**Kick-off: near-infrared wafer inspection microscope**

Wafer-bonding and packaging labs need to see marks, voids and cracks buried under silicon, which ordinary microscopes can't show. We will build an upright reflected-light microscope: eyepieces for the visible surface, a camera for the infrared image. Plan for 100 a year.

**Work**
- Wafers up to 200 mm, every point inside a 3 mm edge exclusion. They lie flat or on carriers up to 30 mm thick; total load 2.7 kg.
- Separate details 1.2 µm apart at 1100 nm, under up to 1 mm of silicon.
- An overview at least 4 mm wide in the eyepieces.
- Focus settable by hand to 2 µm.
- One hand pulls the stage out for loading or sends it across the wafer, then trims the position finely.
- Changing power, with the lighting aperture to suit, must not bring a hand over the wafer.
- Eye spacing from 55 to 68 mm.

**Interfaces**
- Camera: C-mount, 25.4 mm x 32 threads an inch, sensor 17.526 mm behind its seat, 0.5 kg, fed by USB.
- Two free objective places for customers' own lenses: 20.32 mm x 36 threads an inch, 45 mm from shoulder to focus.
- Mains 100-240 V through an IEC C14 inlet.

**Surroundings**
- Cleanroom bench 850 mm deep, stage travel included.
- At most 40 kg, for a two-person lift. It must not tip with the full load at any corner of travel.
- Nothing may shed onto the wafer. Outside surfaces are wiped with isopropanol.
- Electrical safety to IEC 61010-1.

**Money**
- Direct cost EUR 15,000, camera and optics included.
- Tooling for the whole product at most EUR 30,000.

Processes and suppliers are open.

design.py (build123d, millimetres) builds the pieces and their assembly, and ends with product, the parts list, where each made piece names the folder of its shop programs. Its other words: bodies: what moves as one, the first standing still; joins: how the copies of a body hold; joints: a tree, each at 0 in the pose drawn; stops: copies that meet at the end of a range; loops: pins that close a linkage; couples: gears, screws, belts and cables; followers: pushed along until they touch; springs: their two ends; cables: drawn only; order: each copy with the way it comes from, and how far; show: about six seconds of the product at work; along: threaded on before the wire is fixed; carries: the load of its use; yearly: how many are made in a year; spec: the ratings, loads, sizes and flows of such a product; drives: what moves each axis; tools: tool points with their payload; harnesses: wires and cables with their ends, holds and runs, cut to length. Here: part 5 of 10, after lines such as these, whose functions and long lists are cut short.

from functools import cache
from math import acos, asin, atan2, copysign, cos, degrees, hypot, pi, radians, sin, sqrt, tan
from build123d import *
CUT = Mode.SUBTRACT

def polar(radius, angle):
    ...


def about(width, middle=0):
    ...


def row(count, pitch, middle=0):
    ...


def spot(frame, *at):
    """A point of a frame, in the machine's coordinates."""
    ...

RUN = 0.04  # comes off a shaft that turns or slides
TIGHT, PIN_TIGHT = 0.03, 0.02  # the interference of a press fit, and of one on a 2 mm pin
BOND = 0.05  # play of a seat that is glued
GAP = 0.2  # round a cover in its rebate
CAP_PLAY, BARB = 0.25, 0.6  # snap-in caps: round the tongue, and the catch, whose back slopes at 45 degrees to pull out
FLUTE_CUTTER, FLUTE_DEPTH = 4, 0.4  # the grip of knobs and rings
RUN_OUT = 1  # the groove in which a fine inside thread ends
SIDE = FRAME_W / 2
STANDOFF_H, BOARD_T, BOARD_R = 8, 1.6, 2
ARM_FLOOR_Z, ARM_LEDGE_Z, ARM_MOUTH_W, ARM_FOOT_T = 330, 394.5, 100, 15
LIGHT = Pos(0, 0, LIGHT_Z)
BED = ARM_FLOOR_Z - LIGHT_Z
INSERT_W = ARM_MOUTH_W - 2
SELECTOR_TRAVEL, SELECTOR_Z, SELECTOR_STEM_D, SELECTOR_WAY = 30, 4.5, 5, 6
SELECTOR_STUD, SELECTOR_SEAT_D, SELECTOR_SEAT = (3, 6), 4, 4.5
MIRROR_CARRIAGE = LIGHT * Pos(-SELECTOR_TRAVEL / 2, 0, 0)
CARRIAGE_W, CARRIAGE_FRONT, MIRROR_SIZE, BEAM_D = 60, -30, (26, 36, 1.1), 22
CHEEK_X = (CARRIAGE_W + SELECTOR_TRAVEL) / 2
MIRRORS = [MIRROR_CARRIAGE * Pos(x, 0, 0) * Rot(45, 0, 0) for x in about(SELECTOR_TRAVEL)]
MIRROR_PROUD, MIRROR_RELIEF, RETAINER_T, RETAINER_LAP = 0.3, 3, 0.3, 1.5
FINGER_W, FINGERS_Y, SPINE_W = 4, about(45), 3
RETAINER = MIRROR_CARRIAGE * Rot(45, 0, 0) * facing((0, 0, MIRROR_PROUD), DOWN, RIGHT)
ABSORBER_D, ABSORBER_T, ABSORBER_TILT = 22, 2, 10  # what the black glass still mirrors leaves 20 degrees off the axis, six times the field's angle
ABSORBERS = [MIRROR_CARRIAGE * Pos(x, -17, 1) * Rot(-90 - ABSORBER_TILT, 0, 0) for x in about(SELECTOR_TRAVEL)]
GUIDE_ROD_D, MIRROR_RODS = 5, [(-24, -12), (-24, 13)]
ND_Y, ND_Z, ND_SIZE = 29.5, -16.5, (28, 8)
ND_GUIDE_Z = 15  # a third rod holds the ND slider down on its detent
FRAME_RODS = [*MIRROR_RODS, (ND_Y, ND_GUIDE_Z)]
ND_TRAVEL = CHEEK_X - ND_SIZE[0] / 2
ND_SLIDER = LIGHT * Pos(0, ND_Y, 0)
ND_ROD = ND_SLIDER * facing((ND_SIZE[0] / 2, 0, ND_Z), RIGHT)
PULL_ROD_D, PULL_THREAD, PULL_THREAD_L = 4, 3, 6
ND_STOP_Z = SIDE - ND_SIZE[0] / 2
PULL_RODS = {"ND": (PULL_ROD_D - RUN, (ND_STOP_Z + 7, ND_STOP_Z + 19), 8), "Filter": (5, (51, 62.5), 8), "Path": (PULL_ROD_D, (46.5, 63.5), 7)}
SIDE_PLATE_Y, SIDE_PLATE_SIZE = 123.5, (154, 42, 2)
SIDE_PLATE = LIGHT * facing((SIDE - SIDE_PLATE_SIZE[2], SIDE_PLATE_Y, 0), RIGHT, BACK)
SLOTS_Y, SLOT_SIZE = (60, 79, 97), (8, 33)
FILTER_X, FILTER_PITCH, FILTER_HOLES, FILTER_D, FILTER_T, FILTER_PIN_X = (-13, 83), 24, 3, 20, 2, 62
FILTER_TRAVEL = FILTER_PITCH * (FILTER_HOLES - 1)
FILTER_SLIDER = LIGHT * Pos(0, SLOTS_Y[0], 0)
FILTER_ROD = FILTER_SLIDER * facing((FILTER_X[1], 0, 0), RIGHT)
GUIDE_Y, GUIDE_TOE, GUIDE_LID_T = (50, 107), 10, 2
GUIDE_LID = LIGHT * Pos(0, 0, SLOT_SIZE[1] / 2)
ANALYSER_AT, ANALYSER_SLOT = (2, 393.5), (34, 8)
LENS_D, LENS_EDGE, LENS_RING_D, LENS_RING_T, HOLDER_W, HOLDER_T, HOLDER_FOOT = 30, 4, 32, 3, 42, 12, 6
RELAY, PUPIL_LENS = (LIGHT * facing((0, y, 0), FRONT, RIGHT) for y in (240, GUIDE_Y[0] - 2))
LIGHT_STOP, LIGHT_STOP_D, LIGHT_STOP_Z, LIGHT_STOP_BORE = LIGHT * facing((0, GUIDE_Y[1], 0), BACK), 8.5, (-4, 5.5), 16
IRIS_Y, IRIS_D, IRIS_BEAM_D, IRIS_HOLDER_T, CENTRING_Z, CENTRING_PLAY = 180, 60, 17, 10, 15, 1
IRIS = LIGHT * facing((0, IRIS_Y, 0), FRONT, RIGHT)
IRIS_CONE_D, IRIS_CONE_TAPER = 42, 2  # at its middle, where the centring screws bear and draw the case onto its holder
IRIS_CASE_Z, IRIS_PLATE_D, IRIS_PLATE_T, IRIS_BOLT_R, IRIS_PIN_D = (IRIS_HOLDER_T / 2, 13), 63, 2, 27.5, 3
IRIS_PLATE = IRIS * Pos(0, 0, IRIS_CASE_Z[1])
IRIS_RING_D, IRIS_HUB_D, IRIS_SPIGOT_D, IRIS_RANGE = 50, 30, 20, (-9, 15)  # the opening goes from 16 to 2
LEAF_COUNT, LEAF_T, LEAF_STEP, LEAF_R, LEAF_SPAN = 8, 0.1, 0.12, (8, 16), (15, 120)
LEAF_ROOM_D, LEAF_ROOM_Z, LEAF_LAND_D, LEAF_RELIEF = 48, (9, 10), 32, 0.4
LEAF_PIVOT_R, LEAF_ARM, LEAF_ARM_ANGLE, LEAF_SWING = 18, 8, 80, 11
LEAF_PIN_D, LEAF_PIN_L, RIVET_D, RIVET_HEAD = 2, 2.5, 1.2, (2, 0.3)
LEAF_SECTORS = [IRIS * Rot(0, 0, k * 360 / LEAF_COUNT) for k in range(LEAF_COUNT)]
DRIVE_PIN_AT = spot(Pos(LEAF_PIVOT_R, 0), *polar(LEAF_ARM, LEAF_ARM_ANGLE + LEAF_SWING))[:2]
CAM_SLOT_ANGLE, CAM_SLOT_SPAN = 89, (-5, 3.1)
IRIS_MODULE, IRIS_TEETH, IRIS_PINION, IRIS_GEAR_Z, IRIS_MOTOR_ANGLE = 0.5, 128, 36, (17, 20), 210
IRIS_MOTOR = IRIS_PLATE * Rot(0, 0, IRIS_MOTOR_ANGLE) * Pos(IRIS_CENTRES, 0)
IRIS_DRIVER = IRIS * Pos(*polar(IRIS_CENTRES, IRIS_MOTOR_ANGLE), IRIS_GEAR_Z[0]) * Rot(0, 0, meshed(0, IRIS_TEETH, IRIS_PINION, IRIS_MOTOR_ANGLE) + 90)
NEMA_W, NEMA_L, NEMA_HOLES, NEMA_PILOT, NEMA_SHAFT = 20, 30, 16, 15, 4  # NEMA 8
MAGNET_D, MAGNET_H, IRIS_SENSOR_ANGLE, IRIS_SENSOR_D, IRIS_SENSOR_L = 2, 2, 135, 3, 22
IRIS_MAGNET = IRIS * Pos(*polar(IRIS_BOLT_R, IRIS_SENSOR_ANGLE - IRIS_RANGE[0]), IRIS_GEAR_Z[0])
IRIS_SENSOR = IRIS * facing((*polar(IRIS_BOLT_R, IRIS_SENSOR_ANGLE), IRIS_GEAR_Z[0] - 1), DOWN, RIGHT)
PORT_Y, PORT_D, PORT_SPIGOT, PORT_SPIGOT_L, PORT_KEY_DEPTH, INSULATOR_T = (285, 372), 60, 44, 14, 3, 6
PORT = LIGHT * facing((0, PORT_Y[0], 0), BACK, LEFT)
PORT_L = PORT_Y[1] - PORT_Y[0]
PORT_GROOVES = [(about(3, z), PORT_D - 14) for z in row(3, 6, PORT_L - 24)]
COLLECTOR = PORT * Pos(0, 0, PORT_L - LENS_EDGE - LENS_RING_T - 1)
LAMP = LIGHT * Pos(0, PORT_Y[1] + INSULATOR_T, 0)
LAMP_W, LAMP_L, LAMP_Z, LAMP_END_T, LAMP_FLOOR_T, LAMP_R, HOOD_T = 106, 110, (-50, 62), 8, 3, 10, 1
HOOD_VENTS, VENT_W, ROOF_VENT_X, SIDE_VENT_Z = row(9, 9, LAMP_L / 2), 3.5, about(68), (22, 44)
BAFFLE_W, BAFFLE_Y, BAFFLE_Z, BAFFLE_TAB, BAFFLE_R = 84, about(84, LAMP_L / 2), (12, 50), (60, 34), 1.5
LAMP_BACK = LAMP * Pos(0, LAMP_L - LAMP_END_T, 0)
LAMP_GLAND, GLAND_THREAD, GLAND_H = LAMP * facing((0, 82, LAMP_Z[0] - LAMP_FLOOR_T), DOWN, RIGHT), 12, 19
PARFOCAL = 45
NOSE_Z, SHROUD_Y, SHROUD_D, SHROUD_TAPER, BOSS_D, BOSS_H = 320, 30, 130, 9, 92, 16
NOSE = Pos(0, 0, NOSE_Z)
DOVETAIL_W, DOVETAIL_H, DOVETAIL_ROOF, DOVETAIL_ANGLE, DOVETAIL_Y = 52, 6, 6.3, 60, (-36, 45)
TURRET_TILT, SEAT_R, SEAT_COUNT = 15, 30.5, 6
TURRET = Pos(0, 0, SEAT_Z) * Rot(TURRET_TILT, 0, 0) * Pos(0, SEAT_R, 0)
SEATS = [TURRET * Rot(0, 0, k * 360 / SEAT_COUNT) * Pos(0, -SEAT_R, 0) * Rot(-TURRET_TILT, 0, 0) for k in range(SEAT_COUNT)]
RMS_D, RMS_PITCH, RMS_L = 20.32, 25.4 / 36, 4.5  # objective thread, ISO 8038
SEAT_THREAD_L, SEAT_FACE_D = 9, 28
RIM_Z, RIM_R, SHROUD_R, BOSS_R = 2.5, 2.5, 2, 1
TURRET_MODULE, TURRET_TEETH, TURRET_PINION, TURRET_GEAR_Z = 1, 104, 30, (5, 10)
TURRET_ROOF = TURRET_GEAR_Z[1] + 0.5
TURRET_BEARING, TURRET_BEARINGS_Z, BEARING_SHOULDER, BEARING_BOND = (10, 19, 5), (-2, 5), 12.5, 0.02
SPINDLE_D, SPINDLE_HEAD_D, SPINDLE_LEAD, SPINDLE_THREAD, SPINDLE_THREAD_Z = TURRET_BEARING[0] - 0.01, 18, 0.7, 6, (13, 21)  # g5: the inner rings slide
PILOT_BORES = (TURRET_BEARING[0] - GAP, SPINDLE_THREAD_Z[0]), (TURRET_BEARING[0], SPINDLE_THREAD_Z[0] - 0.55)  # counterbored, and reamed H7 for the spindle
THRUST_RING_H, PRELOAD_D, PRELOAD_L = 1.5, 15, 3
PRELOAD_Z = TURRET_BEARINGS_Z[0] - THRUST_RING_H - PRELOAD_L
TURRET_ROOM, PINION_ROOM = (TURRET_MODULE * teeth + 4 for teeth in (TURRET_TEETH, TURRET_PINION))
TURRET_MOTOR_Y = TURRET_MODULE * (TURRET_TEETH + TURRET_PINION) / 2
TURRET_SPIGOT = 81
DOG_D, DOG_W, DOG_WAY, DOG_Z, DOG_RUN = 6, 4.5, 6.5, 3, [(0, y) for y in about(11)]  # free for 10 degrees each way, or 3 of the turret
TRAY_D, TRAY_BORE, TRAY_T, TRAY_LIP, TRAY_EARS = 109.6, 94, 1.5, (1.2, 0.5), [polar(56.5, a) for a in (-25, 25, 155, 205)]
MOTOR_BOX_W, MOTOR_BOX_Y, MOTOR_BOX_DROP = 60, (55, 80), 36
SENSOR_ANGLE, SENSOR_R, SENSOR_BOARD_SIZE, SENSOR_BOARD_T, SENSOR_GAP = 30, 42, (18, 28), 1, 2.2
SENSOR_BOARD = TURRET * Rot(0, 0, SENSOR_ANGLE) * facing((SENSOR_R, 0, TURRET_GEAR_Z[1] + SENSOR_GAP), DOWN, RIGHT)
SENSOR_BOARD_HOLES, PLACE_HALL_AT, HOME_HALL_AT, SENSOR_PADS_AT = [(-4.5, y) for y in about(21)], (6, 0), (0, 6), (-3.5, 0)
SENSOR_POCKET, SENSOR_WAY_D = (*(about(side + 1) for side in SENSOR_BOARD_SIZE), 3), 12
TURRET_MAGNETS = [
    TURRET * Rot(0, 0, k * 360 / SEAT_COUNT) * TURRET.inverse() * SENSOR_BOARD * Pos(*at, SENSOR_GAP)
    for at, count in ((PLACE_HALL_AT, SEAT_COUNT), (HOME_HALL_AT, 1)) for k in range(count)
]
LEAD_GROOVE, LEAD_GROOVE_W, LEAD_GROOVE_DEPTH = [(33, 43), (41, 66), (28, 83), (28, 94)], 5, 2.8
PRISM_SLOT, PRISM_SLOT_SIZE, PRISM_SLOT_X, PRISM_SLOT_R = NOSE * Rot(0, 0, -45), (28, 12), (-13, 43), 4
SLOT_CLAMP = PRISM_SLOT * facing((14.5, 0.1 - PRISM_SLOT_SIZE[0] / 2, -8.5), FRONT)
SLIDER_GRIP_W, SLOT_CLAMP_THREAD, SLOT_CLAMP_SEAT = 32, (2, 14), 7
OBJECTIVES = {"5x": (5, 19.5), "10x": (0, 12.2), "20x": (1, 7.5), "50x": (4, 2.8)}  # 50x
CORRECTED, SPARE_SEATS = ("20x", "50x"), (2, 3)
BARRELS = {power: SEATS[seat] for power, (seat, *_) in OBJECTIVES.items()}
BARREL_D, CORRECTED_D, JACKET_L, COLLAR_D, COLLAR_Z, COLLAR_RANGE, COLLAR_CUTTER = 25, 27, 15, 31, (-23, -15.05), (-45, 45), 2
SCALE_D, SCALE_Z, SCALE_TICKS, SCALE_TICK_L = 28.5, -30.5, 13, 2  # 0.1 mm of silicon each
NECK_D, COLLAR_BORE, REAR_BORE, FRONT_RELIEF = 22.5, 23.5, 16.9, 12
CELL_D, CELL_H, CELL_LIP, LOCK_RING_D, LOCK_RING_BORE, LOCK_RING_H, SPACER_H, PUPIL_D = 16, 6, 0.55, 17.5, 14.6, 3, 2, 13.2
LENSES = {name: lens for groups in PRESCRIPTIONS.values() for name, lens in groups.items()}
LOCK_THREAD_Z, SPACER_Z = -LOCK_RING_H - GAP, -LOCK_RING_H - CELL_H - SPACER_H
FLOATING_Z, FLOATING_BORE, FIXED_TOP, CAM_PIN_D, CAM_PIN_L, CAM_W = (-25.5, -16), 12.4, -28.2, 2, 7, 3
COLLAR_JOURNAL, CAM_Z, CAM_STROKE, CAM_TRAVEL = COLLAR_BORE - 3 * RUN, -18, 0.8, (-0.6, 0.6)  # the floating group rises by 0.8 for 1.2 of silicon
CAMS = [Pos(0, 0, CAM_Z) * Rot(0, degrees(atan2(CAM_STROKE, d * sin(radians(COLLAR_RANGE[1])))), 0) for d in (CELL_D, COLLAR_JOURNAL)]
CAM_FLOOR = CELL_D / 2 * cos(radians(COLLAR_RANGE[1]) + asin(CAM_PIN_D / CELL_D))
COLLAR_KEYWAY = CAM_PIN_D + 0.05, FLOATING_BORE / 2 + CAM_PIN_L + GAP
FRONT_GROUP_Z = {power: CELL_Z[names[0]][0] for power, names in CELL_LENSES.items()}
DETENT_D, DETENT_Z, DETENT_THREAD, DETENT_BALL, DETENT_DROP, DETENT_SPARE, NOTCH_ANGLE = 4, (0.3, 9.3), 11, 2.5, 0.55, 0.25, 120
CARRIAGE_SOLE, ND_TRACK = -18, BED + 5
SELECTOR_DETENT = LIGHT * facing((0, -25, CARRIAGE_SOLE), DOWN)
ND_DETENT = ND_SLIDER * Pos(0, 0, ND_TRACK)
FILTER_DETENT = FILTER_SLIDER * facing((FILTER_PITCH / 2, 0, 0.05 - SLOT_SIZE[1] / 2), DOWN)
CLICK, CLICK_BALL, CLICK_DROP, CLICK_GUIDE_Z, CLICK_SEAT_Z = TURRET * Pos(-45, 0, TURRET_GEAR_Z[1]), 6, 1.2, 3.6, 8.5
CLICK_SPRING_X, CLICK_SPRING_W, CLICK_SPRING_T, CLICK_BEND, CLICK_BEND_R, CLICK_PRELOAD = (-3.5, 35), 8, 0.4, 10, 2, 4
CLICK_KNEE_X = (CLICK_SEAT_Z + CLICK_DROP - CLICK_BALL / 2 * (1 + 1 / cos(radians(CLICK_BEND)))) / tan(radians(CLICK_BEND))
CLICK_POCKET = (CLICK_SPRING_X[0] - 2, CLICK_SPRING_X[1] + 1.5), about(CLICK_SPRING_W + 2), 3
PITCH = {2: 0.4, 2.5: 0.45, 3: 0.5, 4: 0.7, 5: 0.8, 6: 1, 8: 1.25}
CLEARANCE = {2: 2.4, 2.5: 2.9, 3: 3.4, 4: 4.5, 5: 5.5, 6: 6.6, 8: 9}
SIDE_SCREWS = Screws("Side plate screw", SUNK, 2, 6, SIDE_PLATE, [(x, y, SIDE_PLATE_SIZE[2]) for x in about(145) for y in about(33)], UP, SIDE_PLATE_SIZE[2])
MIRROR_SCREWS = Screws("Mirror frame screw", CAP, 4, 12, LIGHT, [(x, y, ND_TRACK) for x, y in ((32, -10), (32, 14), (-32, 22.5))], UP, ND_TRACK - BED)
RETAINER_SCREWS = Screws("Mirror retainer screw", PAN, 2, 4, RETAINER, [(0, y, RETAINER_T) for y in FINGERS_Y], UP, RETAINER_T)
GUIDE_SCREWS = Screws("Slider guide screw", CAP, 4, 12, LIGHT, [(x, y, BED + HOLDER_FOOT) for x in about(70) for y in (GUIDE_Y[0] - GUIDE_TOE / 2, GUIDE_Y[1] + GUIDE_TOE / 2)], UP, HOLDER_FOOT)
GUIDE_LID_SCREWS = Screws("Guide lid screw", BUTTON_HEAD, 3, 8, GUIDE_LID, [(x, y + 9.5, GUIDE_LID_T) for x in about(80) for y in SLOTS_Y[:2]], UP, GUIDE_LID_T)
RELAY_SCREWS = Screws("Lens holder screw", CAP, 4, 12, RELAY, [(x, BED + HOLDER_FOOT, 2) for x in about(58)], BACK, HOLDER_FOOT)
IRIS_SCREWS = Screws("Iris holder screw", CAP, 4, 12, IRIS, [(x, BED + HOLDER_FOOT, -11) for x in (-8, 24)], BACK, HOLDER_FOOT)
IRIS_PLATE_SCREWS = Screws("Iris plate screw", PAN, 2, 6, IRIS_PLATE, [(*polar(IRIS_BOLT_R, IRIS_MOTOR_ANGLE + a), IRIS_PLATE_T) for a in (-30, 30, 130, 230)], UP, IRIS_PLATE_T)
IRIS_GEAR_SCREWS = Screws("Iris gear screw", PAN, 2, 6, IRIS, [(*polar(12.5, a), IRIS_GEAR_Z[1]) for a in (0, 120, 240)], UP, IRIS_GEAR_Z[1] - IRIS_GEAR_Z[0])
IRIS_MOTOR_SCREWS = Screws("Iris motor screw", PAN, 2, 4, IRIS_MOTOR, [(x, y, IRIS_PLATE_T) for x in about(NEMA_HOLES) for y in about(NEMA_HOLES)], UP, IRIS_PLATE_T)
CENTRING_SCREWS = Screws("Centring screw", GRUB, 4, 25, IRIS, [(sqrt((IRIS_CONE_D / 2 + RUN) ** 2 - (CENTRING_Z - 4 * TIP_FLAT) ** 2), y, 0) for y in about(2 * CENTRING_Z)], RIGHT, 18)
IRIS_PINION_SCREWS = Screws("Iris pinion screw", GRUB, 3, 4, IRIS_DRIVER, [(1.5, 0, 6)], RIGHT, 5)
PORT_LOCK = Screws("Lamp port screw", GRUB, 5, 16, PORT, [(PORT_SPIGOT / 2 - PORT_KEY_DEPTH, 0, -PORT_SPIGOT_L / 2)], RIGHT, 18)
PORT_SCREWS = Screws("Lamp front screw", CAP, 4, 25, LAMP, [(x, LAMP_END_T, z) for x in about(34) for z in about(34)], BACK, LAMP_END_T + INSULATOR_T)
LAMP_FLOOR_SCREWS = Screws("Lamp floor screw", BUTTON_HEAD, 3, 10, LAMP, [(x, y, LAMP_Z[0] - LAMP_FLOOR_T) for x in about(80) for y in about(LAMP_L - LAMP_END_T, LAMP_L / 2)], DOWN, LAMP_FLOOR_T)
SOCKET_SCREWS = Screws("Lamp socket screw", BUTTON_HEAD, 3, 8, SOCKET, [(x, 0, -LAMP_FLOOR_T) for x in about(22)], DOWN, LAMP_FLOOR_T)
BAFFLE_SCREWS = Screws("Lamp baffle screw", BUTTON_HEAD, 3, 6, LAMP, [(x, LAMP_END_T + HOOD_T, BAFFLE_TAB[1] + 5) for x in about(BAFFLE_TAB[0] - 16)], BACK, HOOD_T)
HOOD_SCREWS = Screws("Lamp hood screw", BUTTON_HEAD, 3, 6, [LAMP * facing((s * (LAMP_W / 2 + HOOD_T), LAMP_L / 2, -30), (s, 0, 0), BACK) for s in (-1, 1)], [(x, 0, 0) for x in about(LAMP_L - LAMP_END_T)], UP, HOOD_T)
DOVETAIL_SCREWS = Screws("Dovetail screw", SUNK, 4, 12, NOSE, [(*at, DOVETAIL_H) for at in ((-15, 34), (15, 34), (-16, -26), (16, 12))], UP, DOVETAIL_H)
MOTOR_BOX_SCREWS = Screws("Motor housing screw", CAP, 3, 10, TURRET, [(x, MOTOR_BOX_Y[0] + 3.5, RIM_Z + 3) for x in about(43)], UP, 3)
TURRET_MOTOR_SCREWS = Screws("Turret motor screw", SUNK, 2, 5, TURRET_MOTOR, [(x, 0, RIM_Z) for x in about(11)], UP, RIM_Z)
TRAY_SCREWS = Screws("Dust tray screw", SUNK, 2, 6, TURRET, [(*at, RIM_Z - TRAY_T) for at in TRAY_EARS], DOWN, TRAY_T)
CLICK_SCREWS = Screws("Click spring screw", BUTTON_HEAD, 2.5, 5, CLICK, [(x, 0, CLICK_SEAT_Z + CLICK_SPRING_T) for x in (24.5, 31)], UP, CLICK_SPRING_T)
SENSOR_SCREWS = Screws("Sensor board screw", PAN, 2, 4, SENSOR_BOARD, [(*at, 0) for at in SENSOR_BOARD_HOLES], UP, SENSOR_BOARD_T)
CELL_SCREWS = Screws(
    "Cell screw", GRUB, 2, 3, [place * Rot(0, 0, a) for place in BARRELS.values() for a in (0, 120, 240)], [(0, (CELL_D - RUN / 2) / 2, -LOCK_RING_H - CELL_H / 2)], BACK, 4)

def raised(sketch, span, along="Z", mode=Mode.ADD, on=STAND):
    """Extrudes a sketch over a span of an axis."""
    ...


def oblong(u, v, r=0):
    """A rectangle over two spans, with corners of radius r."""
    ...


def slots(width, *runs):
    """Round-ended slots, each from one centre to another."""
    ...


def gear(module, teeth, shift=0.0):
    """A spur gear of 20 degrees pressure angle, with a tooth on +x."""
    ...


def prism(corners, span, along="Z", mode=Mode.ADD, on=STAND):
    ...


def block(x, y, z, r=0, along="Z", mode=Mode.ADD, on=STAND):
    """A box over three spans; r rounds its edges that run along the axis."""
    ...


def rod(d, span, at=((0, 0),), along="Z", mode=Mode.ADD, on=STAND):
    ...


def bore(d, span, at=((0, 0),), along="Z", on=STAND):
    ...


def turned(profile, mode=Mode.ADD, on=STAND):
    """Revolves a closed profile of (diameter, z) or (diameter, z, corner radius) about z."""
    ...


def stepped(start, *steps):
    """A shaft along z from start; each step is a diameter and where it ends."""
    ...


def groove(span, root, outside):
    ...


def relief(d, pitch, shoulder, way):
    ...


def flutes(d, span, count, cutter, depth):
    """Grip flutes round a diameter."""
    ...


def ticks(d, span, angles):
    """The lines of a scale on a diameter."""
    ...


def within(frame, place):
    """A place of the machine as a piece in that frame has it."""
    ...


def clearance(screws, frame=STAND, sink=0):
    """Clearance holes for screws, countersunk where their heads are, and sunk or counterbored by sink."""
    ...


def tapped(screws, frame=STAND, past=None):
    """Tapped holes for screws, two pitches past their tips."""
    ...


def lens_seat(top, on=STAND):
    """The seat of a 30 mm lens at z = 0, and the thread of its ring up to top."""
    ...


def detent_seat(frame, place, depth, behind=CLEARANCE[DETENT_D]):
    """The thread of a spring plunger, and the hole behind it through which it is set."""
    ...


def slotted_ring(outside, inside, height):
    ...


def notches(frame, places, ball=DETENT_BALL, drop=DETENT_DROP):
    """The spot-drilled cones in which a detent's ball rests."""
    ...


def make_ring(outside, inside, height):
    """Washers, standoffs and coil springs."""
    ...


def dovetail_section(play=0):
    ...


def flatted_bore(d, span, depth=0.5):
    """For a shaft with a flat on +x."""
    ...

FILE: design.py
def make_mirror_frame():
    """Holds the rods of the mirror carriage and the ND slider"""
    floor = BED + MIRROR_SCREWS.grip
    with BuildPart() as part:
        block(about(INSERT_W), (-34, 38), (BED, 20))
        block(about(2 * CHEEK_X), (-34, 38), (floor, 20), mode=CUT)
        notches(LIGHT, [Pos(x, 0, 0) * ND_DETENT for x in (0, ND_TRAVEL)])
        rod(10, (floor, CARRIAGE_SOLE - DETENT_Z[0]), [spot(SELECTOR_DETENT)[:2]])
        detent_seat(LIGHT, SELECTOR_DETENT, 20)
        bore(BEAM_D + 4, (BED, floor))
        bore(GUIDE_ROD_D + BOND, about(INSERT_W), FRAME_RODS, "X")
        bore(PULL_ROD_D + GAP, (0, INSERT_W), [(ND_Y, ND_Z)], "X")
        clearance(MIRROR_SCREWS, LIGHT)
    return part.part


def make_mirror_carriage():
    """One half mirror for bright field and one for infrared"""
    behind, cells = MIRROR_PROUD * sqrt(2), [(x, 0) for x in about(SELECTOR_TRAVEL)]
    w, length, t = MIRROR_SIZE
    corners = [[(x, y) for y in about(length + GAP)] for x in about(w + GAP - MIRROR_RELIEF)]
    with BuildPart() as part:
        prism([(CARRIAGE_FRONT, CARRIAGE_SOLE), (CARRIAGE_SOLE - behind, CARRIAGE_SOLE), (18 - behind, 18), (18 - behind, 21), (CARRIAGE_FRONT, 21)], about(CARRIAGE_W), "X")
        for place in MIRRORS:
            block(about(w + GAP), about(length + GAP), (0, t), mode=CUT, on=within(MIRROR_CARRIAGE, place))
            raised(slots(MIRROR_RELIEF, *corners), (0, t), mode=CUT, on=within(MIRROR_CARRIAGE, place))
        tapped(RETAINER_SCREWS, MIRROR_CARRIAGE)
        bore(BEAM_D, (CARRIAGE_SOLE, 21), cells)
        notches(MIRROR_CARRIAGE, [Pos(-x, 0, 0) * SELECTOR_DETENT for x in (0, SELECTOR_TRAVEL)])
        bore(BEAM_D - 2, (-12, 18), cells, "Y")  # light traps, each with a slanted floor of black glass
        for place in ABSORBERS:
            bore(ABSORBER_D + GAP, (0, 30), on=within(MIRROR_CARRIAGE, place))
        bore(GUIDE_ROD_D + 0.05, about(CARRIAGE_W), MIRROR_RODS, "X")
        bore(SELECTOR_STUD[0], (CARRIAGE_FRONT, CARRIAGE_FRONT + 8), [(0, SELECTOR_Z)], "Y")
    return part.part


def make_mirror_retainer():
    """Lies flat on the carriage under its screws. Four leaves, lifted 0.3 by the glass, press on the middle of the mirrors' short edges with 0.6 N each"""
    tip, reach = MIRROR_SIZE[1] / 2 - RETAINER_LAP, FINGERS_Y[1] + FINGER_W / 2
    with BuildPart() as part:
        block(about(SELECTOR_TRAVEL + FINGER_W), about(2 * reach), (0, RETAINER_T), 2)
        block(about(CARRIAGE_W), about(2 * tip), (0, RETAINER_T), mode=CUT)
        block(about(SELECTOR_TRAVEL - FINGER_W), about(2 * (reach - FINGER_W)), (0, RETAINER_T), 1, mode=CUT)
        block(about(SPINE_W), FINGERS_Y, (0, RETAINER_T))
        rod(5.5, (0, RETAINER_T), [(0, y) for y in FINGERS_Y])
        clearance(RETAINER_SCREWS, RETAINER)
    return part.part


def make_nd_slider():
    w, t = ND_SIZE
    sole, bevel = ND_TRACK + 0.1, 5
    with BuildPart() as part:
        block(about(w), about(t), (sole, ND_GUIDE_Z + 4.5))
        chamfer(part.edges().filter_by(Axis.Y).group_by(Axis.Z)[0], bevel)
        detent_seat(ND_SLIDER, ND_DETENT, 25, DETENT_D - PITCH[DETENT_D])
        bore(GUIDE_ROD_D + 0.05, about(w), [(0, ND_GUIDE_Z)], "X")
        bore(FILTER_D - 2, about(t), along="Y")
        bore(FILTER_D + 0.1, (0, t / 2), along="Y")
        bore(PULL_THREAD, (-PULL_THREAD_L - 1, 0), on=within(ND_SLIDER, ND_ROD))
    return part.part


def knob_grooves(name):
    """Span and diameter of the grooves of a pull rod's knob; the ND rod has one more, behind its stop collar."""
    d, knob, knob_d = PULL_RODS[name]
    return [(about(0.8, z), knob_d - 1.2) for z in row(4, 2.2, sum(knob) / 2)] + [((ND_STOP_Z + 2, knob[0]), d)] * (name == "ND")


def make_pull_rod(name):
    d, (start, end), knob_d = PULL_RODS[name]
    with BuildPart() as part:
        stepped(-PULL_THREAD_L, (PULL_THREAD, 0), (d, ND_STOP_Z if name == "ND" else start), (knob_d, end))
        fillet(part.edges().sort_by(Axis.Z)[-1], 0.8)
        relief(PULL_THREAD, PITCH[PULL_THREAD], 0, -1)
        for span, root in knob_grooves(name):
            groove(span, root, knob_d)
    return part.part


def make_filter_slider():
    t, h = SLOT_SIZE[0], SLOT_SIZE[1] - 0.1
    holes = [(k * FILTER_PITCH, 0) for k in range(FILTER_HOLES)]
    with BuildPart() as part:
        block(FILTER_X, about(t), about(h))
        chamfer(part.edges().filter_by(Axis.Y).group_by(Axis.X)[-1], 1.5)
        bore(3, (FILTER_X[1] - 6, FILTER_X[1]), [(0, -10)], "X")
        bore(FILTER_D - 2, about(t), holes, "Y")
        bore(FILTER_D + 0.1, (0, t / 2), holes, "Y")
        bore(3 - TIGHT, (h / 2 - 6, h / 2), [(FILTER_PIN_X, 0)])
        notches(FILTER_SLIDER, [Pos(*at) * FILTER_DETENT for at in holes])
        bore(PULL_THREAD, (-PULL_THREAD_L - 1, 0), on=within(FILTER_SLIDER, FILTER_ROD))
    return part.part


def make_slider_guide():
    """Three slots across the beam, and the cell of the pupil lens"""
    (front, back), toe = GUIDE_Y, GUIDE_Y[0] - GUIDE_TOE
    half = [(HOLDER_W / 2, toe), (HOLDER_W / 2, front, 8), (INSERT_W / 2, front), (INSERT_W / 2, back)]
    with BuildPart() as part:
        prism(half + [(-x, *rest) for x, *rest in reversed(half)], (BED, SLOT_SIZE[1] / 2))
        block(about(HOLDER_W), (toe, front - 1), (BED, HOLDER_W / 2))
        block(about(INSERT_W), (toe, back + GUIDE_TOE), (BED, BED + HOLDER_FOOT))
        bore(LENS_D - 2.5, (toe, front), along="Y")
        lens_seat(GUIDE_TOE, within(LIGHT, PUPIL_LENS))
        for y in SLOTS_Y:
            block(about(INSERT_W), about(SLOT_SIZE[0] + 0.1, y), about(SLOT_SIZE[1]), mode=CUT)
        bore(BEAM_D, GUIDE_Y, along="Y")
        detent_seat(LIGHT, FILTER_DETENT, 20)
        clearance(GUIDE_SCREWS, LIGHT)
        tapped(GUIDE_LID_SCREWS, LIGHT)
    return part.part


def make_illuminator_stop():
    """The field stop of the illuminator"""
    (low, high), spigot = LIGHT_STOP_Z, BEAM_D - BOND
    with BuildPart() as part:
        stepped(low, (spigot, 0), (BEAM_D + 4, high))
        turned([(0, low), (LIGHT_STOP_BORE, low), (LIGHT_STOP_BORE, high - 3), (LIGHT_STOP_D, high - 0.5), (LIGHT_STOP_D, high), (0, high)], CUT)
    return part.part


def make_guide_lid():
    """Its slot stops the filter slider at the last cell, and is open at the other end, where the slider pulls out"""
    with BuildPart() as part:
        block(about(INSERT_W), GUIDE_Y, (0, GUIDE_LID_T), 2)
        raised(slots(3.4, [(x, SLOTS_Y[0]) for x in (FILTER_PIN_X - FILTER_TRAVEL + 0.2, FILTER_PIN_X)]), (0, GUIDE_LID_T), mode=CUT)
        clearance(GUIDE_LID_SCREWS, GUIDE_LID)
    return part.part


def make_side_plate():
    length, h, t = SIDE_PLATE_SIZE
    first, *spare = (y - SIDE_PLATE_Y for y in SLOTS_Y)
    with BuildPart() as part:
        block(about(length), about(h), (0, t), 1.6)
        block(about(SLOT_SIZE[0] + 0.6, first), about(SLOT_SIZE[1] + 2.6, 1), (0, t), mode=CUT)
        for x in spare:
            block(about(SLOT_SIZE[0], x), about(SLOT_SIZE[1]), (0, t), 1, mode=CUT)
        bore(5.5, (0, t), [(IRIS_Y - SIDE_PLATE_Y, y) for y in about(2 * CENTRING_Z)])
        clearance(SIDE_SCREWS, SIDE_PLATE)
    return part.part


@cache
def make_slot_blank():
    (w, h), t, end = SLOT_SIZE, SIDE_PLATE_SIZE[2], -12
    wing = [(-4, end), (-1, end), (BARB, -t - BARB), (-BARB, BARB - t), (-BARB - 1, BARB - t), (-2, end + 1.2), (-4, end + 1.2)]  # from the slot's end
    with BuildPart() as part:
        block(about(14.5), about(40), (0, 1.5), 2)
        # Hollow tongue, with two wings that spring out behind the side plate
        block(about(w - 2 * CAP_PLAY), about(h - 7), (end, 0), 1)
        block(about(w - 3), about(h - 10), (end, 0), 1, mode=CUT)
        for s in (-1, 1):
            prism([(s * (h / 2 + y), z) for y, z in wing], about(w - 3), "X")
    return part.part


@cache
def make_analyser_blank():
    (w, h), catch = ANALYSER_SLOT, ARM_MOUTH_W / 2 - SIDE
    arm = [(-CAP_PLAY, 0), (-CAP_PLAY, catch + CAP_PLAY), (BARB, catch - BARB), (-0.5, catch - 3.5), (-1.5, catch - 3.5), (-1.5, 0)]  # from the slot's roof
    with BuildPart() as part:
        block(about(40), about(13), (0, 2.5), 2)
        # Hollow tongue, with an arm that catches behind the wall of the arm's mouth
        block(about(w - 2 * CAP_PLAY), about(h - 2 * CAP_PLAY), (-6, 0), 2)
        block(about(w - 3), about(h - 3), (-6, 0), 1, mode=CUT)
        prism([(h / 2 + y, z) for y, z in arm], about(16), "X")
    return part.part


def make_lens_holder():
    thick, half, foot = about(HOLDER_T, 2), HOLDER_W / 2, BED + HOLDER_FOOT
    with BuildPart() as part:
        prism([(-35, BED), (35, BED), (35, foot), (half, foot, 4), (half, half, 6), (-half, half, 6), (-half, foot, 4), (-35, foot)], thick)
        bore(LENS_D - 2.5, thick)
        lens_seat(thick[1])
        clearance(RELAY_SCREWS, RELAY)
    return part.part


@cache
def make_lens_ring():
    with BuildPart() as part:
        slotted_ring(LENS_RING_D, LENS_D - 2.5, LENS_RING_T)
    return part.part


def make_iris_holder():
    """The iris case is centred in it by two screws against a spring plunger"""
    thick, (left, toe, right), top = about(IRIS_HOLDER_T), (-32, -14, 33), 28
    knee = BED + (toe - left) / tan(radians(IRIS_MOTOR_ANGLE))  # the motor passes below
    with BuildPart() as part:
        prism([(toe, BED), (right, BED), (right, top, 5), (left, top, 5), (left, knee, 2)], thick)
        block((toe, right), (BED, BED + HOLDER_FOOT), (-17, thick[0]))
        bore(IRIS_CONE_D + IRIS_CONE_TAPER + CENTRING_PLAY, thick)
        raised(slots(IRIS_PIN_D + BOND, [(0, y) for y in about(2 * CENTRING_PLAY, -IRIS_BOLT_R)]), thick, mode=CUT)
        bore(5, (left, 0), along="X")
        bore(IRIS_SENSOR_D + 2 * CENTRING_PLAY, (0, IRIS_SENSOR_L), on=within(IRIS, IRIS_SENSOR))
        clearance(IRIS_SCREWS, IRIS)
        tapped(CENTRING_SCREWS, IRIS, past=4)
    return part.part


def make_iris_case():
    """The leaves swing on its floor, and the ring turns in its mouth"""
    (back, front), (floor, roof) = IRIS_CASE_Z, LEAF_ROOM_Z
    with BuildPart() as part:
        turned([(IRIS_BEAM_D + 8, -back), (IRIS_CONE_D + IRIS_CONE_TAPER, -back), (IRIS_CONE_D - IRIS_CONE_TAPER, back), (IRIS_D, back), (IRIS_D, front), (IRIS_BEAM_D, front), (IRIS_BEAM_D, floor - 1)])
        bore(IRIS_RING_D, (roof + LEAF_RELIEF, front))
        bore(LEAF_ROOM_D, (floor, front))
        groove((floor - LEAF_RELIEF, floor), LEAF_LAND_D, LEAF_ROOM_D)  # for the heads of the pins
        with Locations((0, 0, floor)):
            with PolarLocations(LEAF_PIVOT_R, LEAF_COUNT):
                Hole(LEAF_PIN_D / 2, LEAF_PIN_L + 0.5)
        bore(IRIS_PIN_D - TIGHT, (back, 2 * back), [(0, -IRIS_BOLT_R)])
        bore(IRIS_SENSOR_D + BOND, (0, IRIS_SENSOR_L), on=within(IRIS, IRIS_SENSOR))
        tapped(IRIS_PLATE_SCREWS, IRIS)
    return part.part


@cache
def make_iris_leaf():
    """It swings about its origin"""
    (inner, outer), (heel, tip), rim = LEAF_R, LEAF_SPAN, 2.4
    axis, arm = Pos(-LEAF_PIVOT_R, 0), Rot(0, 0, LEAF_ARM_ANGLE)
    head = [spot(arm, x, -rim) for x in (LEAF_ARM + rim, -rim)]

    def at(radius, angle):
        return spot(axis, *polar(radius, angle))

    with BuildPart() as part:
        with BuildSketch() as sketch:
            with BuildLine():
                edge = CenterArc(axis.position, inner, heel, tip - heel)
                TangentArc(edge @ 1, at(outer, tip), tangent=edge % 1)
                CenterArc(axis.position, outer, tip, 36 - tip)
                Polyline(at(outer, 36), *head, spot(arm, -rim, rim), edge @ 0)
            make_face()
            fillet([sketch.vertices().sort_by_distance(corner)[0] for corner in head], rim)
            with Locations((0, 0), polar(LEAF_ARM, LEAF_ARM_ANGLE)):
                Circle(RIVET_D / 2, mode=CUT)
        extrude(amount=LEAF_T)
    return part.part


@cache
def make_leaf_pin(riveted=True):
    """One is a leaf's pivot; the other runs in a slot of the ring"""
    (head_d, head_h), tail_d = RIVET_HEAD, RIVET_D - 0.1
    tail = round((RIVET_D**2 * LEAF_T + head_d**2 * head_h) / tail_d**2, 2)
    with BuildPart() as part:
        stepped(-LEAF_PIN_L, (LEAF_PIN_D - RUN, 0), *([(RIVET_D, LEAF_T), (head_d, LEAF_T + head_h)] if riveted else [(tail_d, tail)]))
    return part.part


def cam_slots():
    """The ends of the iris ring's slots."""
    return [[spot(within(IRIS, place) * Pos(*DRIVE_PIN_AT), *polar(s, CAM_SLOT_ANGLE))[:2] for s in CAM_SLOT_SPAN] for place in LEAF_SECTORS]

def make_iris_ring():
    """Its slanted slots swing the leaves"""
    roof, (shoulder, top) = LEAF_ROOM_Z[1], IRIS_GEAR_Z
    with BuildPart() as part:
        stepped(roof, (LEAF_LAND_D, roof + LEAF_RELIEF), (IRIS_RING_D - 2 * RUN, IRIS_CASE_Z[1] - 2 * RUN), (IRIS_HUB_D, shoulder), (IRIS_SPIGOT_D - RUN, top - 0.5))
        bore(IRIS_BEAM_D, (roof, top))
        raised(slots(LEAF_PIN_D, *cam_slots()), (roof, IRIS_CASE_Z[1]), mode=CUT)
        tapped(IRIS_GEAR_SCREWS, IRIS)
    return part.part


def make_iris_plate():
    """Keeps the ring in the case, and carries the motor, whose mesh thus stays as it is when the iris is centred"""
    thick, motor = (0, IRIS_PLATE_T), within(IRIS_PLATE, IRIS_MOTOR)
    with BuildPart() as part:
        rod(IRIS_PLATE_D, thick)
        block((-NEMA_W, NEMA_W / 2 + 1), about(NEMA_W + 2), thick, 3, on=motor)
        fillet([e for e in part.edges().filter_by(Axis.Z) if e.center().X < 0 and abs(hypot(e.center().X, e.center().Y) - IRIS_PLATE_D / 2) < 0.01], 4)
        bore(IRIS_HUB_D + 1, thick)
        bore(NEMA_PILOT + BOND, thick, on=motor)
        bore(IRIS_SENSOR_D + 0.3, (0, IRIS_SENSOR_L), on=within(IRIS_PLATE, IRIS_SENSOR))
        clearance(IRIS_PLATE_SCREWS, IRIS_PLATE)
        clearance(IRIS_MOTOR_SCREWS, IRIS_PLATE)
    return part.part


def make_iris_gear():
    with BuildPart() as part:
        raised(gear(IRIS_MODULE, IRIS_TEETH), IRIS_GEAR_Z)
        bore(IRIS_SPIGOT_D, IRIS_GEAR_Z)
        bore(MAGNET_D + BOND, (0, IRIS_GEAR_SCREWS.grip), on=within(IRIS, IRIS_MAGNET))
        clearance(IRIS_GEAR_SCREWS, IRIS)
    return part.part


def make_iris_pinion():
    with BuildPart() as part:
        raised(gear(IRIS_MODULE, IRIS_PINION), (0, 3.5))
        rod(12, (0, 9))
        bore(NEMA_SHAFT, (0, 9))
        tapped(IRIS_PINION_SCREWS, IRIS_DRIVER)
    return part.part


def make_lamp_port():
    """Plugs into the arm. The set screw that clamps it stands in its socket, and so keeps the lamp house upright"""
    with BuildPart() as part:
        stepped(-PORT_SPIGOT_L, (PORT_SPIGOT - RUN, 0), (PORT_D, PORT_L))
        chamfer(part.edges().sort_by(Axis.Z)[0], 1)
        bore(PORT_LOCK.d + 0.1, (-PORT_LOCK.length, 0), on=within(PORT, PORT_LOCK.places[0]))
        for span, root in PORT_GROOVES:  # cooling fins
            groove(span, root, PORT_D)
        bore(LENS_D - 2.5, (-PORT_SPIGOT_L, PORT_L))
        lens_seat(10, within(PORT, COLLECTOR))
        tapped(PORT_SCREWS, PORT)
    return part.part


def make_lamp_insulator():
    """Keeps the heat of the lamp house from the stand"""
    thick = (PORT_L, PORT_L + INSULATOR_T)
    with BuildPart() as part:
        rod(PORT_D, thick)
        bore(LENS_RING_D + 6, thick)
        clearance(PORT_SCREWS, PORT)
    return part.part


def lamp_section(grow=0):
    half, (low, high) = LAMP_W / 2 + grow, LAMP_Z
    return [(-half, low), (half, low), (half, high + grow, LAMP_R + grow), (-half, high + grow, LAMP_R + grow)]


def make_lamp_front():
    with BuildPart() as part:
        prism(lamp_section(), (0, LAMP_END_T), "Y")
        bore(LENS_RING_D + 2, (0, LAMP_END_T), along="Y")
        clearance(PORT_SCREWS, LAMP)
        tapped(BAFFLE_SCREWS, LAMP, past=4)
        tapped(LAMP_FLOOR_SCREWS, LAMP)
        tapped(HOOD_SCREWS, LAMP)
    return part.part


def make_lamp_back():
    with BuildPart() as part:
        prism(lamp_section(), (0, LAMP_END_T), "Y")
        raised(slots(4.5, *[((-34, z), (34, z)) for z in row(3, 9, -30)]), (0, LAMP_END_T), "Y", CUT)
        bore(4, (0, LAMP_END_T), along="Y")
        tapped(LAMP_FLOOR_SCREWS, LAMP_BACK)
        tapped(HOOD_SCREWS, LAMP_BACK)
    return part.part


def make_lamp_floor():
    thick = (LAMP_Z[0] - LAMP_FLOOR_T, LAMP_Z[0])
    with BuildPart() as part:
        block(about(LAMP_W + 2 * HOOD_T), (0, LAMP_L), thick, 1)
        raised(slots(4, *[((s * 24, y), (s * 44, y)) for s in (-1, 1) for y in row(8, 10, LAMP_L / 2)]), thick, mode=CUT)
        bore(GLAND_THREAD + 0.2, (-LAMP_FLOOR_T, 0), on=within(LAMP, LAMP_GLAND))
        clearance(LAMP_FLOOR_SCREWS, LAMP)
        clearance(SOCKET_SCREWS, LAMP)
    return part.part


def make_lamp_hood():
    with BuildPart() as part:
        prism(lamp_section(HOOD_T), (0, LAMP_L), "Y")
        prism(lamp_section(), (0, LAMP_L), "Y", CUT)
        raised(slots(VENT_W, *[[(x, y) for x in ROOF_VENT_X] for y in HOOD_VENTS]), about(4, LAMP_Z[1]), mode=CUT)
        raised(slots(VENT_W, *[[(y, z) for z in SIDE_VENT_Z] for y in HOOD_VENTS]), about(LAMP_W + 4), "X", CUT)
        clearance(HOOD_SCREWS, LAMP)
    return part.part


def make_lamp_baffle():
    """Keeps the bulb's light from the vents and its heat from the hood"""
    (low, high), (tab, tab_end) = BAFFLE_Z, BAFFLE_TAB
    with BuildPart() as part:
        for t, mode in ((0, Mode.ADD), (HOOD_T, CUT)):
            half, top, front, r = BAFFLE_W / 2 - t, high - t, LAMP_END_T + t, BAFFLE_R + HOOD_T - t
            prism([(-half, low), (half, low), (half, top, r), (-half, top, r)], BAFFLE_Y, "Y", mode)
            prism([(front, tab_end), (BAFFLE_Y[0], tab_end), (BAFFLE_Y[0], top), (front, top, r)], about(tab), "X", mode)
        clearance(BAFFLE_SCREWS, LAMP)
    return part.part


# ---------------------------------------------------------------- nosepiece and objectives


def make_nosepiece_body():
    turret, slot, click = (within(NOSE, place) for place in (TURRET, PRISM_SLOT, CLICK))
    drop = 50
    with BuildPart() as part:
        turned([(0, 0), (SHROUD_D, 0, SHROUD_R), (SHROUD_D - 2 * drop * tan(radians(SHROUD_TAPER)), -drop), (0, -drop)], on=Pos(0, SHROUD_Y) * Rot(0, 0, 90))
        bore(2 * SHROUD_D, (-drop, RIM_Z), on=turret)
        fillet(part.faces().filter_by(GeomType.PLANE).sort_by(Axis.Z)[0].edges(), RIM_R)
        turned([(0, 0), (BOSS_D, 0, BOSS_R), (BOSS_D, -BOSS_H, BOSS_R), (0, -BOSS_H)])
        # Rooms for the turret and its pinion
        turned([(0, -drop), (TURRET_ROOM, -drop), (TURRET_ROOM, TURRET_ROOF), (BEARING_SHOULDER, TURRET_ROOF), (BEARING_SHOULDER, TURRET_GEAR_Z[1]), (0, TURRET_GEAR_Z[1])], CUT, turret)
        bore(PINION_ROOM, (0, 20), [(0, TURRET_MOTOR_Y)], on=turret)
        for d, floor in PILOT_BORES:
            bore(d, (0, floor), on=turret)
        bore(SPINDLE_THREAD, (0, SPINDLE_THREAD_Z[1] + 2), on=turret)
        bore(BEAM_D - 2, (-drop, 0))
        # Pocket for the click spring, and the guide of its ball
        raised(oblong(*CLICK_POCKET), (CLICK_SEAT_Z, drop), mode=CUT, on=click)
        raised(oblong((CLICK_POCKET[0][0], CLICK_KNEE_X), *CLICK_POCKET[1:]), (CLICK_GUIDE_Z, drop), mode=CUT, on=click)
        bore(CLICK_BALL + RUN / 2, (0, CLICK_GUIDE_Z), on=click)
        tapped(CLICK_SCREWS, NOSE)
        # Pocket for the sensor board, and the way of its lead
        raised(oblong(*SENSOR_POCKET), (-SENSOR_BOARD_T, SENSOR_GAP), mode=CUT, on=within(NOSE, SENSOR_BOARD))
        bore(SENSOR_WAY_D, (-12, 0), [SENSOR_PADS_AT], on=within(NOSE, SENSOR_BOARD))
        raised(slots(LEAD_GROOVE_W, *zip(LEAD_GROOVE, LEAD_GROOVE[1:])), (-LEAD_GROOVE_DEPTH, 0), mode=CUT)
        tapped(SENSOR_SCREWS, NOSE)
        # Slot for an interference-contrast prism
        block((PRISM_SLOT_X[0], 70), about(PRISM_SLOT_SIZE[0]), (-PRISM_SLOT_SIZE[1], 0), PRISM_SLOT_R, mode=CUT, on=slot)
        block((PRISM_SLOT_X[1], 70), about(BOSS_D), (-BOSS_H - 0.5, 0), mode=CUT, on=slot)
        bore(4, (-2, SLOT_CLAMP_THREAD[1]), on=within(NOSE, SLOT_CLAMP))
        bore(CLEARANCE[4], (SLOT_CLAMP_THREAD[1], 40), on=within(NOSE, SLOT_CLAMP))
        bore(SLOT_CLAMP_SEAT, (28, 50), on=within(NOSE, SLOT_CLAMP))
        clearance(MOTOR_BOX_SCREWS, NOSE, sink=10)
        tapped(DOVETAIL_SCREWS, NOSE)
        tapped(TRAY_SCREWS, NOSE)
    return part.part


def make_nosepiece_dovetail():
    """Slides into the arm, and is the roof of the prism slot."""
    with BuildPart() as part:
        prism(dovetail_section(), DOVETAIL_Y, "Y")
        bore(BEAM_D - 2, (0, DOVETAIL_H))
        clearance(DOVETAIL_SCREWS, NOSE)
    return part.part


def make_sensor_board():
    with BuildPart() as part:
        block(about(SENSOR_BOARD_SIZE[0]), about(SENSOR_BOARD_SIZE[1]), (0, SENSOR_BOARD_T), BOARD_R)
        bore(2.2, (0, SENSOR_BOARD_T), SENSOR_BOARD_HOLES)
    return part.part


def make_turret():
    low, high = TURRET_GEAR_Z
    rim, slope = 50, tan(radians(TURRET_TILT))
    _, race, width = TURRET_BEARING
    with BuildPart() as part:
        turned([(0, (15 - SEAT_R) * slope - 1), (30, (15 - SEAT_R) * slope - 1), (2 * rim, (rim - SEAT_R) * slope - 1), (2 * rim, low), (TURRET_SPIGOT - BOND, low), (TURRET_SPIGOT - BOND, high), (0, high)])
        bore(race - 2, (-10, high))
        bore(race + BEARING_BOND, (-10, TURRET_BEARINGS_Z[0] + width))  # the outer rings are bonded, and keep their clearance
        bore(race + BEARING_BOND, (TURRET_BEARINGS_Z[1], high))
        for seat in SEATS:
            bore(RMS_D, (0, 16), on=within(TURRET, seat))
            bore(SEAT_FACE_D, (-5, 0), on=within(TURRET, seat))
    return part.part


def make_turret_ring():
    """The turret's gear and the hardened track of its click. It is bonded on in a jig, with its notches midway between the seats"""
    with BuildPart() as part:
        raised(gear(TURRET_MODULE, TURRET_TEETH), TURRET_GEAR_Z)
        bore(TURRET_SPIGOT, TURRET_GEAR_Z)
        for magnet in TURRET_MAGNETS:
            bore(MAGNET_D + BOND, (0, MAGNET_H), on=within(TURRET, magnet))
        notches(TURRET, [TURRET * Rot(0, 0, k * 360 / SEAT_COUNT) * within(TURRET, CLICK) for k in range(SEAT_COUNT)], CLICK_BALL, CLICK_DROP)
    return part.part


def make_click_spring():
    """Its leg bears on the ball"""
    (tip, heel), t, knee = CLICK_SPRING_X, CLICK_SPRING_T, Pos(CLICK_KNEE_X, CLICK_SEAT_Z)
    leg = knee * Rot(0, 0, CLICK_BEND)
    under, over = (spot(leg, tip - CLICK_KNEE_X, z)[:2] for z in (0, t))
    crest = spot(knee, -t * tan(radians(CLICK_BEND / 2)), t)[:2]
    with BuildPart() as part:
        prism([under, (CLICK_KNEE_X, CLICK_SEAT_Z, CLICK_BEND_R), (heel, CLICK_SEAT_Z), (heel, CLICK_SEAT_Z + t), (*crest, CLICK_BEND_R + t), over], about(CLICK_SPRING_W), "Y")
        fillet([e for e in part.edges() if abs(e.length - t) < 0.001], 2)
        clearance(CLICK_SCREWS, CLICK)
    return part.part


def make_turret_spindle():
    """Its ground journal goes on into the body as a pilot, and seats on the floor of that bore"""
    low, (shoulder, end) = PRELOAD_Z - 2.5, SPINDLE_THREAD_Z
    with BuildPart() as part:
        stepped(low, (SPINDLE_HEAD_D, PRELOAD_Z), (SPINDLE_D, shoulder), (SPINDLE_THREAD, end))
        chamfer(part.edges().filter_by(GeomType.CIRCLE).filter_by_position(Axis.Z, shoulder - GAP, shoulder + GAP).sort_by(SortBy.RADIUS)[-1], SPINDLE_LEAD)
        relief(SPINDLE_THREAD, 1, shoulder, 1)
        bore(2, (low, low + 1.5), [(x, 0) for x in about(12)])  # for a pin spanner
    return part.part


def make_bearing_spacer():
    """Carries the spring's force to the lower inner ring, clear of the shield"""
    with BuildPart() as part:
        stepped(0, (PRELOAD_D, THRUST_RING_H - 0.5), (BEARING_SHOULDER, THRUST_RING_H))
        bore(TURRET_BEARING[0] + 0.1, (0, THRUST_RING_H))
    return part.part


def make_turret_pinion():
    """Runs dry, and is loose on its dog: the motor stops short, and the click draws the turret home"""
    face, sole = TURRET_GEAR_Z[1] - TURRET_GEAR_Z[0], RIM_Z + 0.1 - TURRET_GEAR_Z[0]
    with BuildPart() as part:
        raised(gear(TURRET_MODULE, TURRET_PINION), (0, face))
        rod(10, (sole, 0))
        bore(DOG_D + 0.1, (sole, face))
        raised(slots(DOG_WAY, DOG_RUN), (DOG_Z - 0.1, face), mode=CUT)
    return part.part


def make_drive_dog():
    face = TURRET_GEAR_Z[1] - TURRET_GEAR_Z[0]
    with BuildPart() as part:
        rod(DOG_D, (0, face))
        raised(slots(DOG_W, DOG_RUN), (DOG_Z, face))
        flatted_bore(3 + BOND, (0, face))
    return part.part


def make_dust_tray():
    """Laps under the turret's rim, and keeps what the gear and the click shed from the wafer"""
    floor, (lip_w, lip_h) = (RIM_Z - TRAY_T, RIM_Z), TRAY_LIP
    with BuildPart() as part:
        rod(TRAY_D, floor)
        rod(6.5, floor, TRAY_EARS)
        block(about(PINION_ROOM), (TRAY_BORE / 2, MOTOR_BOX_Y[0] - 0.1), floor)
        rod(TRAY_BORE + 2 * lip_w, (RIM_Z, RIM_Z + lip_h))
        bore(TRAY_BORE, (0, RIM_Z + lip_h))
        clearance(TRAY_SCREWS, TURRET)
    return part.part


def make_motor_housing():
    half, (front, back) = MOTOR_BOX_W / 2, MOTOR_BOX_Y
    with BuildPart() as part:
        prism([(-half, front, 1.5), (half, front, 1.5), (half, back - 11, 3), (half - 11, back, 3), (11 - half, back, 3), (-half, back - 11, 3)], (-MOTOR_BOX_DROP, RIM_Z))
        block(about(30), (front + 2, back + 5), (1.5 - MOTOR_BOX_DROP, 0), 3, "Y", CUT)
        raised(slots(5.1, ((0, TURRET_MOTOR_Y), (0, back))), (0, RIM_Z), mode=CUT)
        clearance(TURRET_MOTOR_SCREWS, TURRET)
        tapped(MOTOR_BOX_SCREWS, TURRET)
    return part.part


def make_dummy_slider():
    (w, h), (inner, outer) = PRISM_SLOT_SIZE, (x + 0.5 for x in PRISM_SLOT_X)
    left, right = about(SLIDER_GRIP_W)
    grip = [(outer + 2, left), (outer + 7.5, left, 1.5), (outer + 7.5, right, 1.5), (outer + 2, right)]
    with BuildPart() as part:
        prism([(inner, 0.1 - w / 2, PRISM_SLOT_R), (outer, 0.1 - w / 2), *grip, (outer, w / 2), (inner, w / 2, PRISM_SLOT_R)], (-h, -0.1))
        prism(grip, (-BOSS_H, -h))
        bore(BEAM_D - 2, (-h, 0))
    return part.part


def make_slider_clamp():
    with BuildPart() as part:
        stepped(0, (2.5, SLOT_CLAMP_THREAD[0]), (4, 30), (6.5, 51))
        chamfer(part.edges().sort_by(Axis.Z)[-1], 0.5)
    return part.part


def make_objective_barrel(power):
    """The cells go in from the rear. Three screws centre the last one before the lock ring is tightened."""
    tip, front, corrected = OBJECTIVES[power][1] - PARFOCAL, LENSES[f"Front lens {power}"], power in CORRECTED
    if corrected:
        journal, land = COLLAR_JOURNAL, SCALE_Z - 0.05
        nose = [(journal, -JACKET_L), (journal, land), (SCALE_D, land), (SCALE_D, tip + 6), (23, tip + 2.5), (17, tip + 2.5), (13, tip)]
    else:
        nose = [(BARREL_D, -JACKET_L), (BARREL_D, tip + 4), (17, tip)]
    with BuildPart() as part:
        turned([(0, RMS_L), (RMS_D, RMS_L), (RMS_D, 0), (NECK_D - BOND, 0), (NECK_D - BOND, -JACKET_L), *nose, (0, tip)])
        relief(RMS_D, RMS_PITCH, 0, 1)
        bore(front.front_d, (tip, 0))
        bore(front.d + BOND, (front.seat, 0))
        bore(FRONT_RELIEF, (round(front.rim + 0.3, 1), 0))
        bore(CELL_D, (FRONT_GROUP_Z[power], 0))
        bore(REAR_BORE, (SPACER_Z if corrected else SPACER_Z - 0.5, 0))
        bore(LOCK_RING_D, (LOCK_THREAD_Z - RUN_OUT, 0))
        bore(LOCK_RING_D + 0.2, (0, RMS_L))
        for place in CELL_SCREWS.places[:3]:
            bore(CELL_SCREWS.d, (-CELL_SCREWS.length, 1), on=within(BARRELS["5x"], place))
        if corrected:
            for slope in CAMS:
                block(about(COLLAR_D), (-COLLAR_D, -CAM_FLOOR), (-CAM_PIN_D / 2, CAM_W - CAM_PIN_D / 2), mode=CUT, on=slope)
            ticks(SCALE_D, (tip, tip + 6 + SCALE_TICK_L), [-90])
    return part.part


@cache
def make_jacket(d):
    """Covers the centring screws, and keeps a correction collar on."""
    return make_ring(d, NECK_D, JACKET_L)


@cache
def make_correction_collar():
    (low, high), (key, key_top) = COLLAR_Z, COLLAR_KEYWAY
    with BuildPart() as part:
        stepped(SCALE_Z, (SCALE_D, low), (COLLAR_D, high))
        bore(COLLAR_BORE, (SCALE_Z, high))
        block((0, key_top), about(key), (SCALE_Z, high), mode=CUT)  # drives the cam pin
        flutes(COLLAR_D, COLLAR_Z, 36, COLLAR_CUTTER, FLUTE_DEPTH)
        ticks(SCALE_D, (SCALE_Z, SCALE_Z + SCALE_TICK_L), row(SCALE_TICKS, (COLLAR_RANGE[1] - COLLAR_RANGE[0]) / (SCALE_TICKS - 1)))
    return part.part
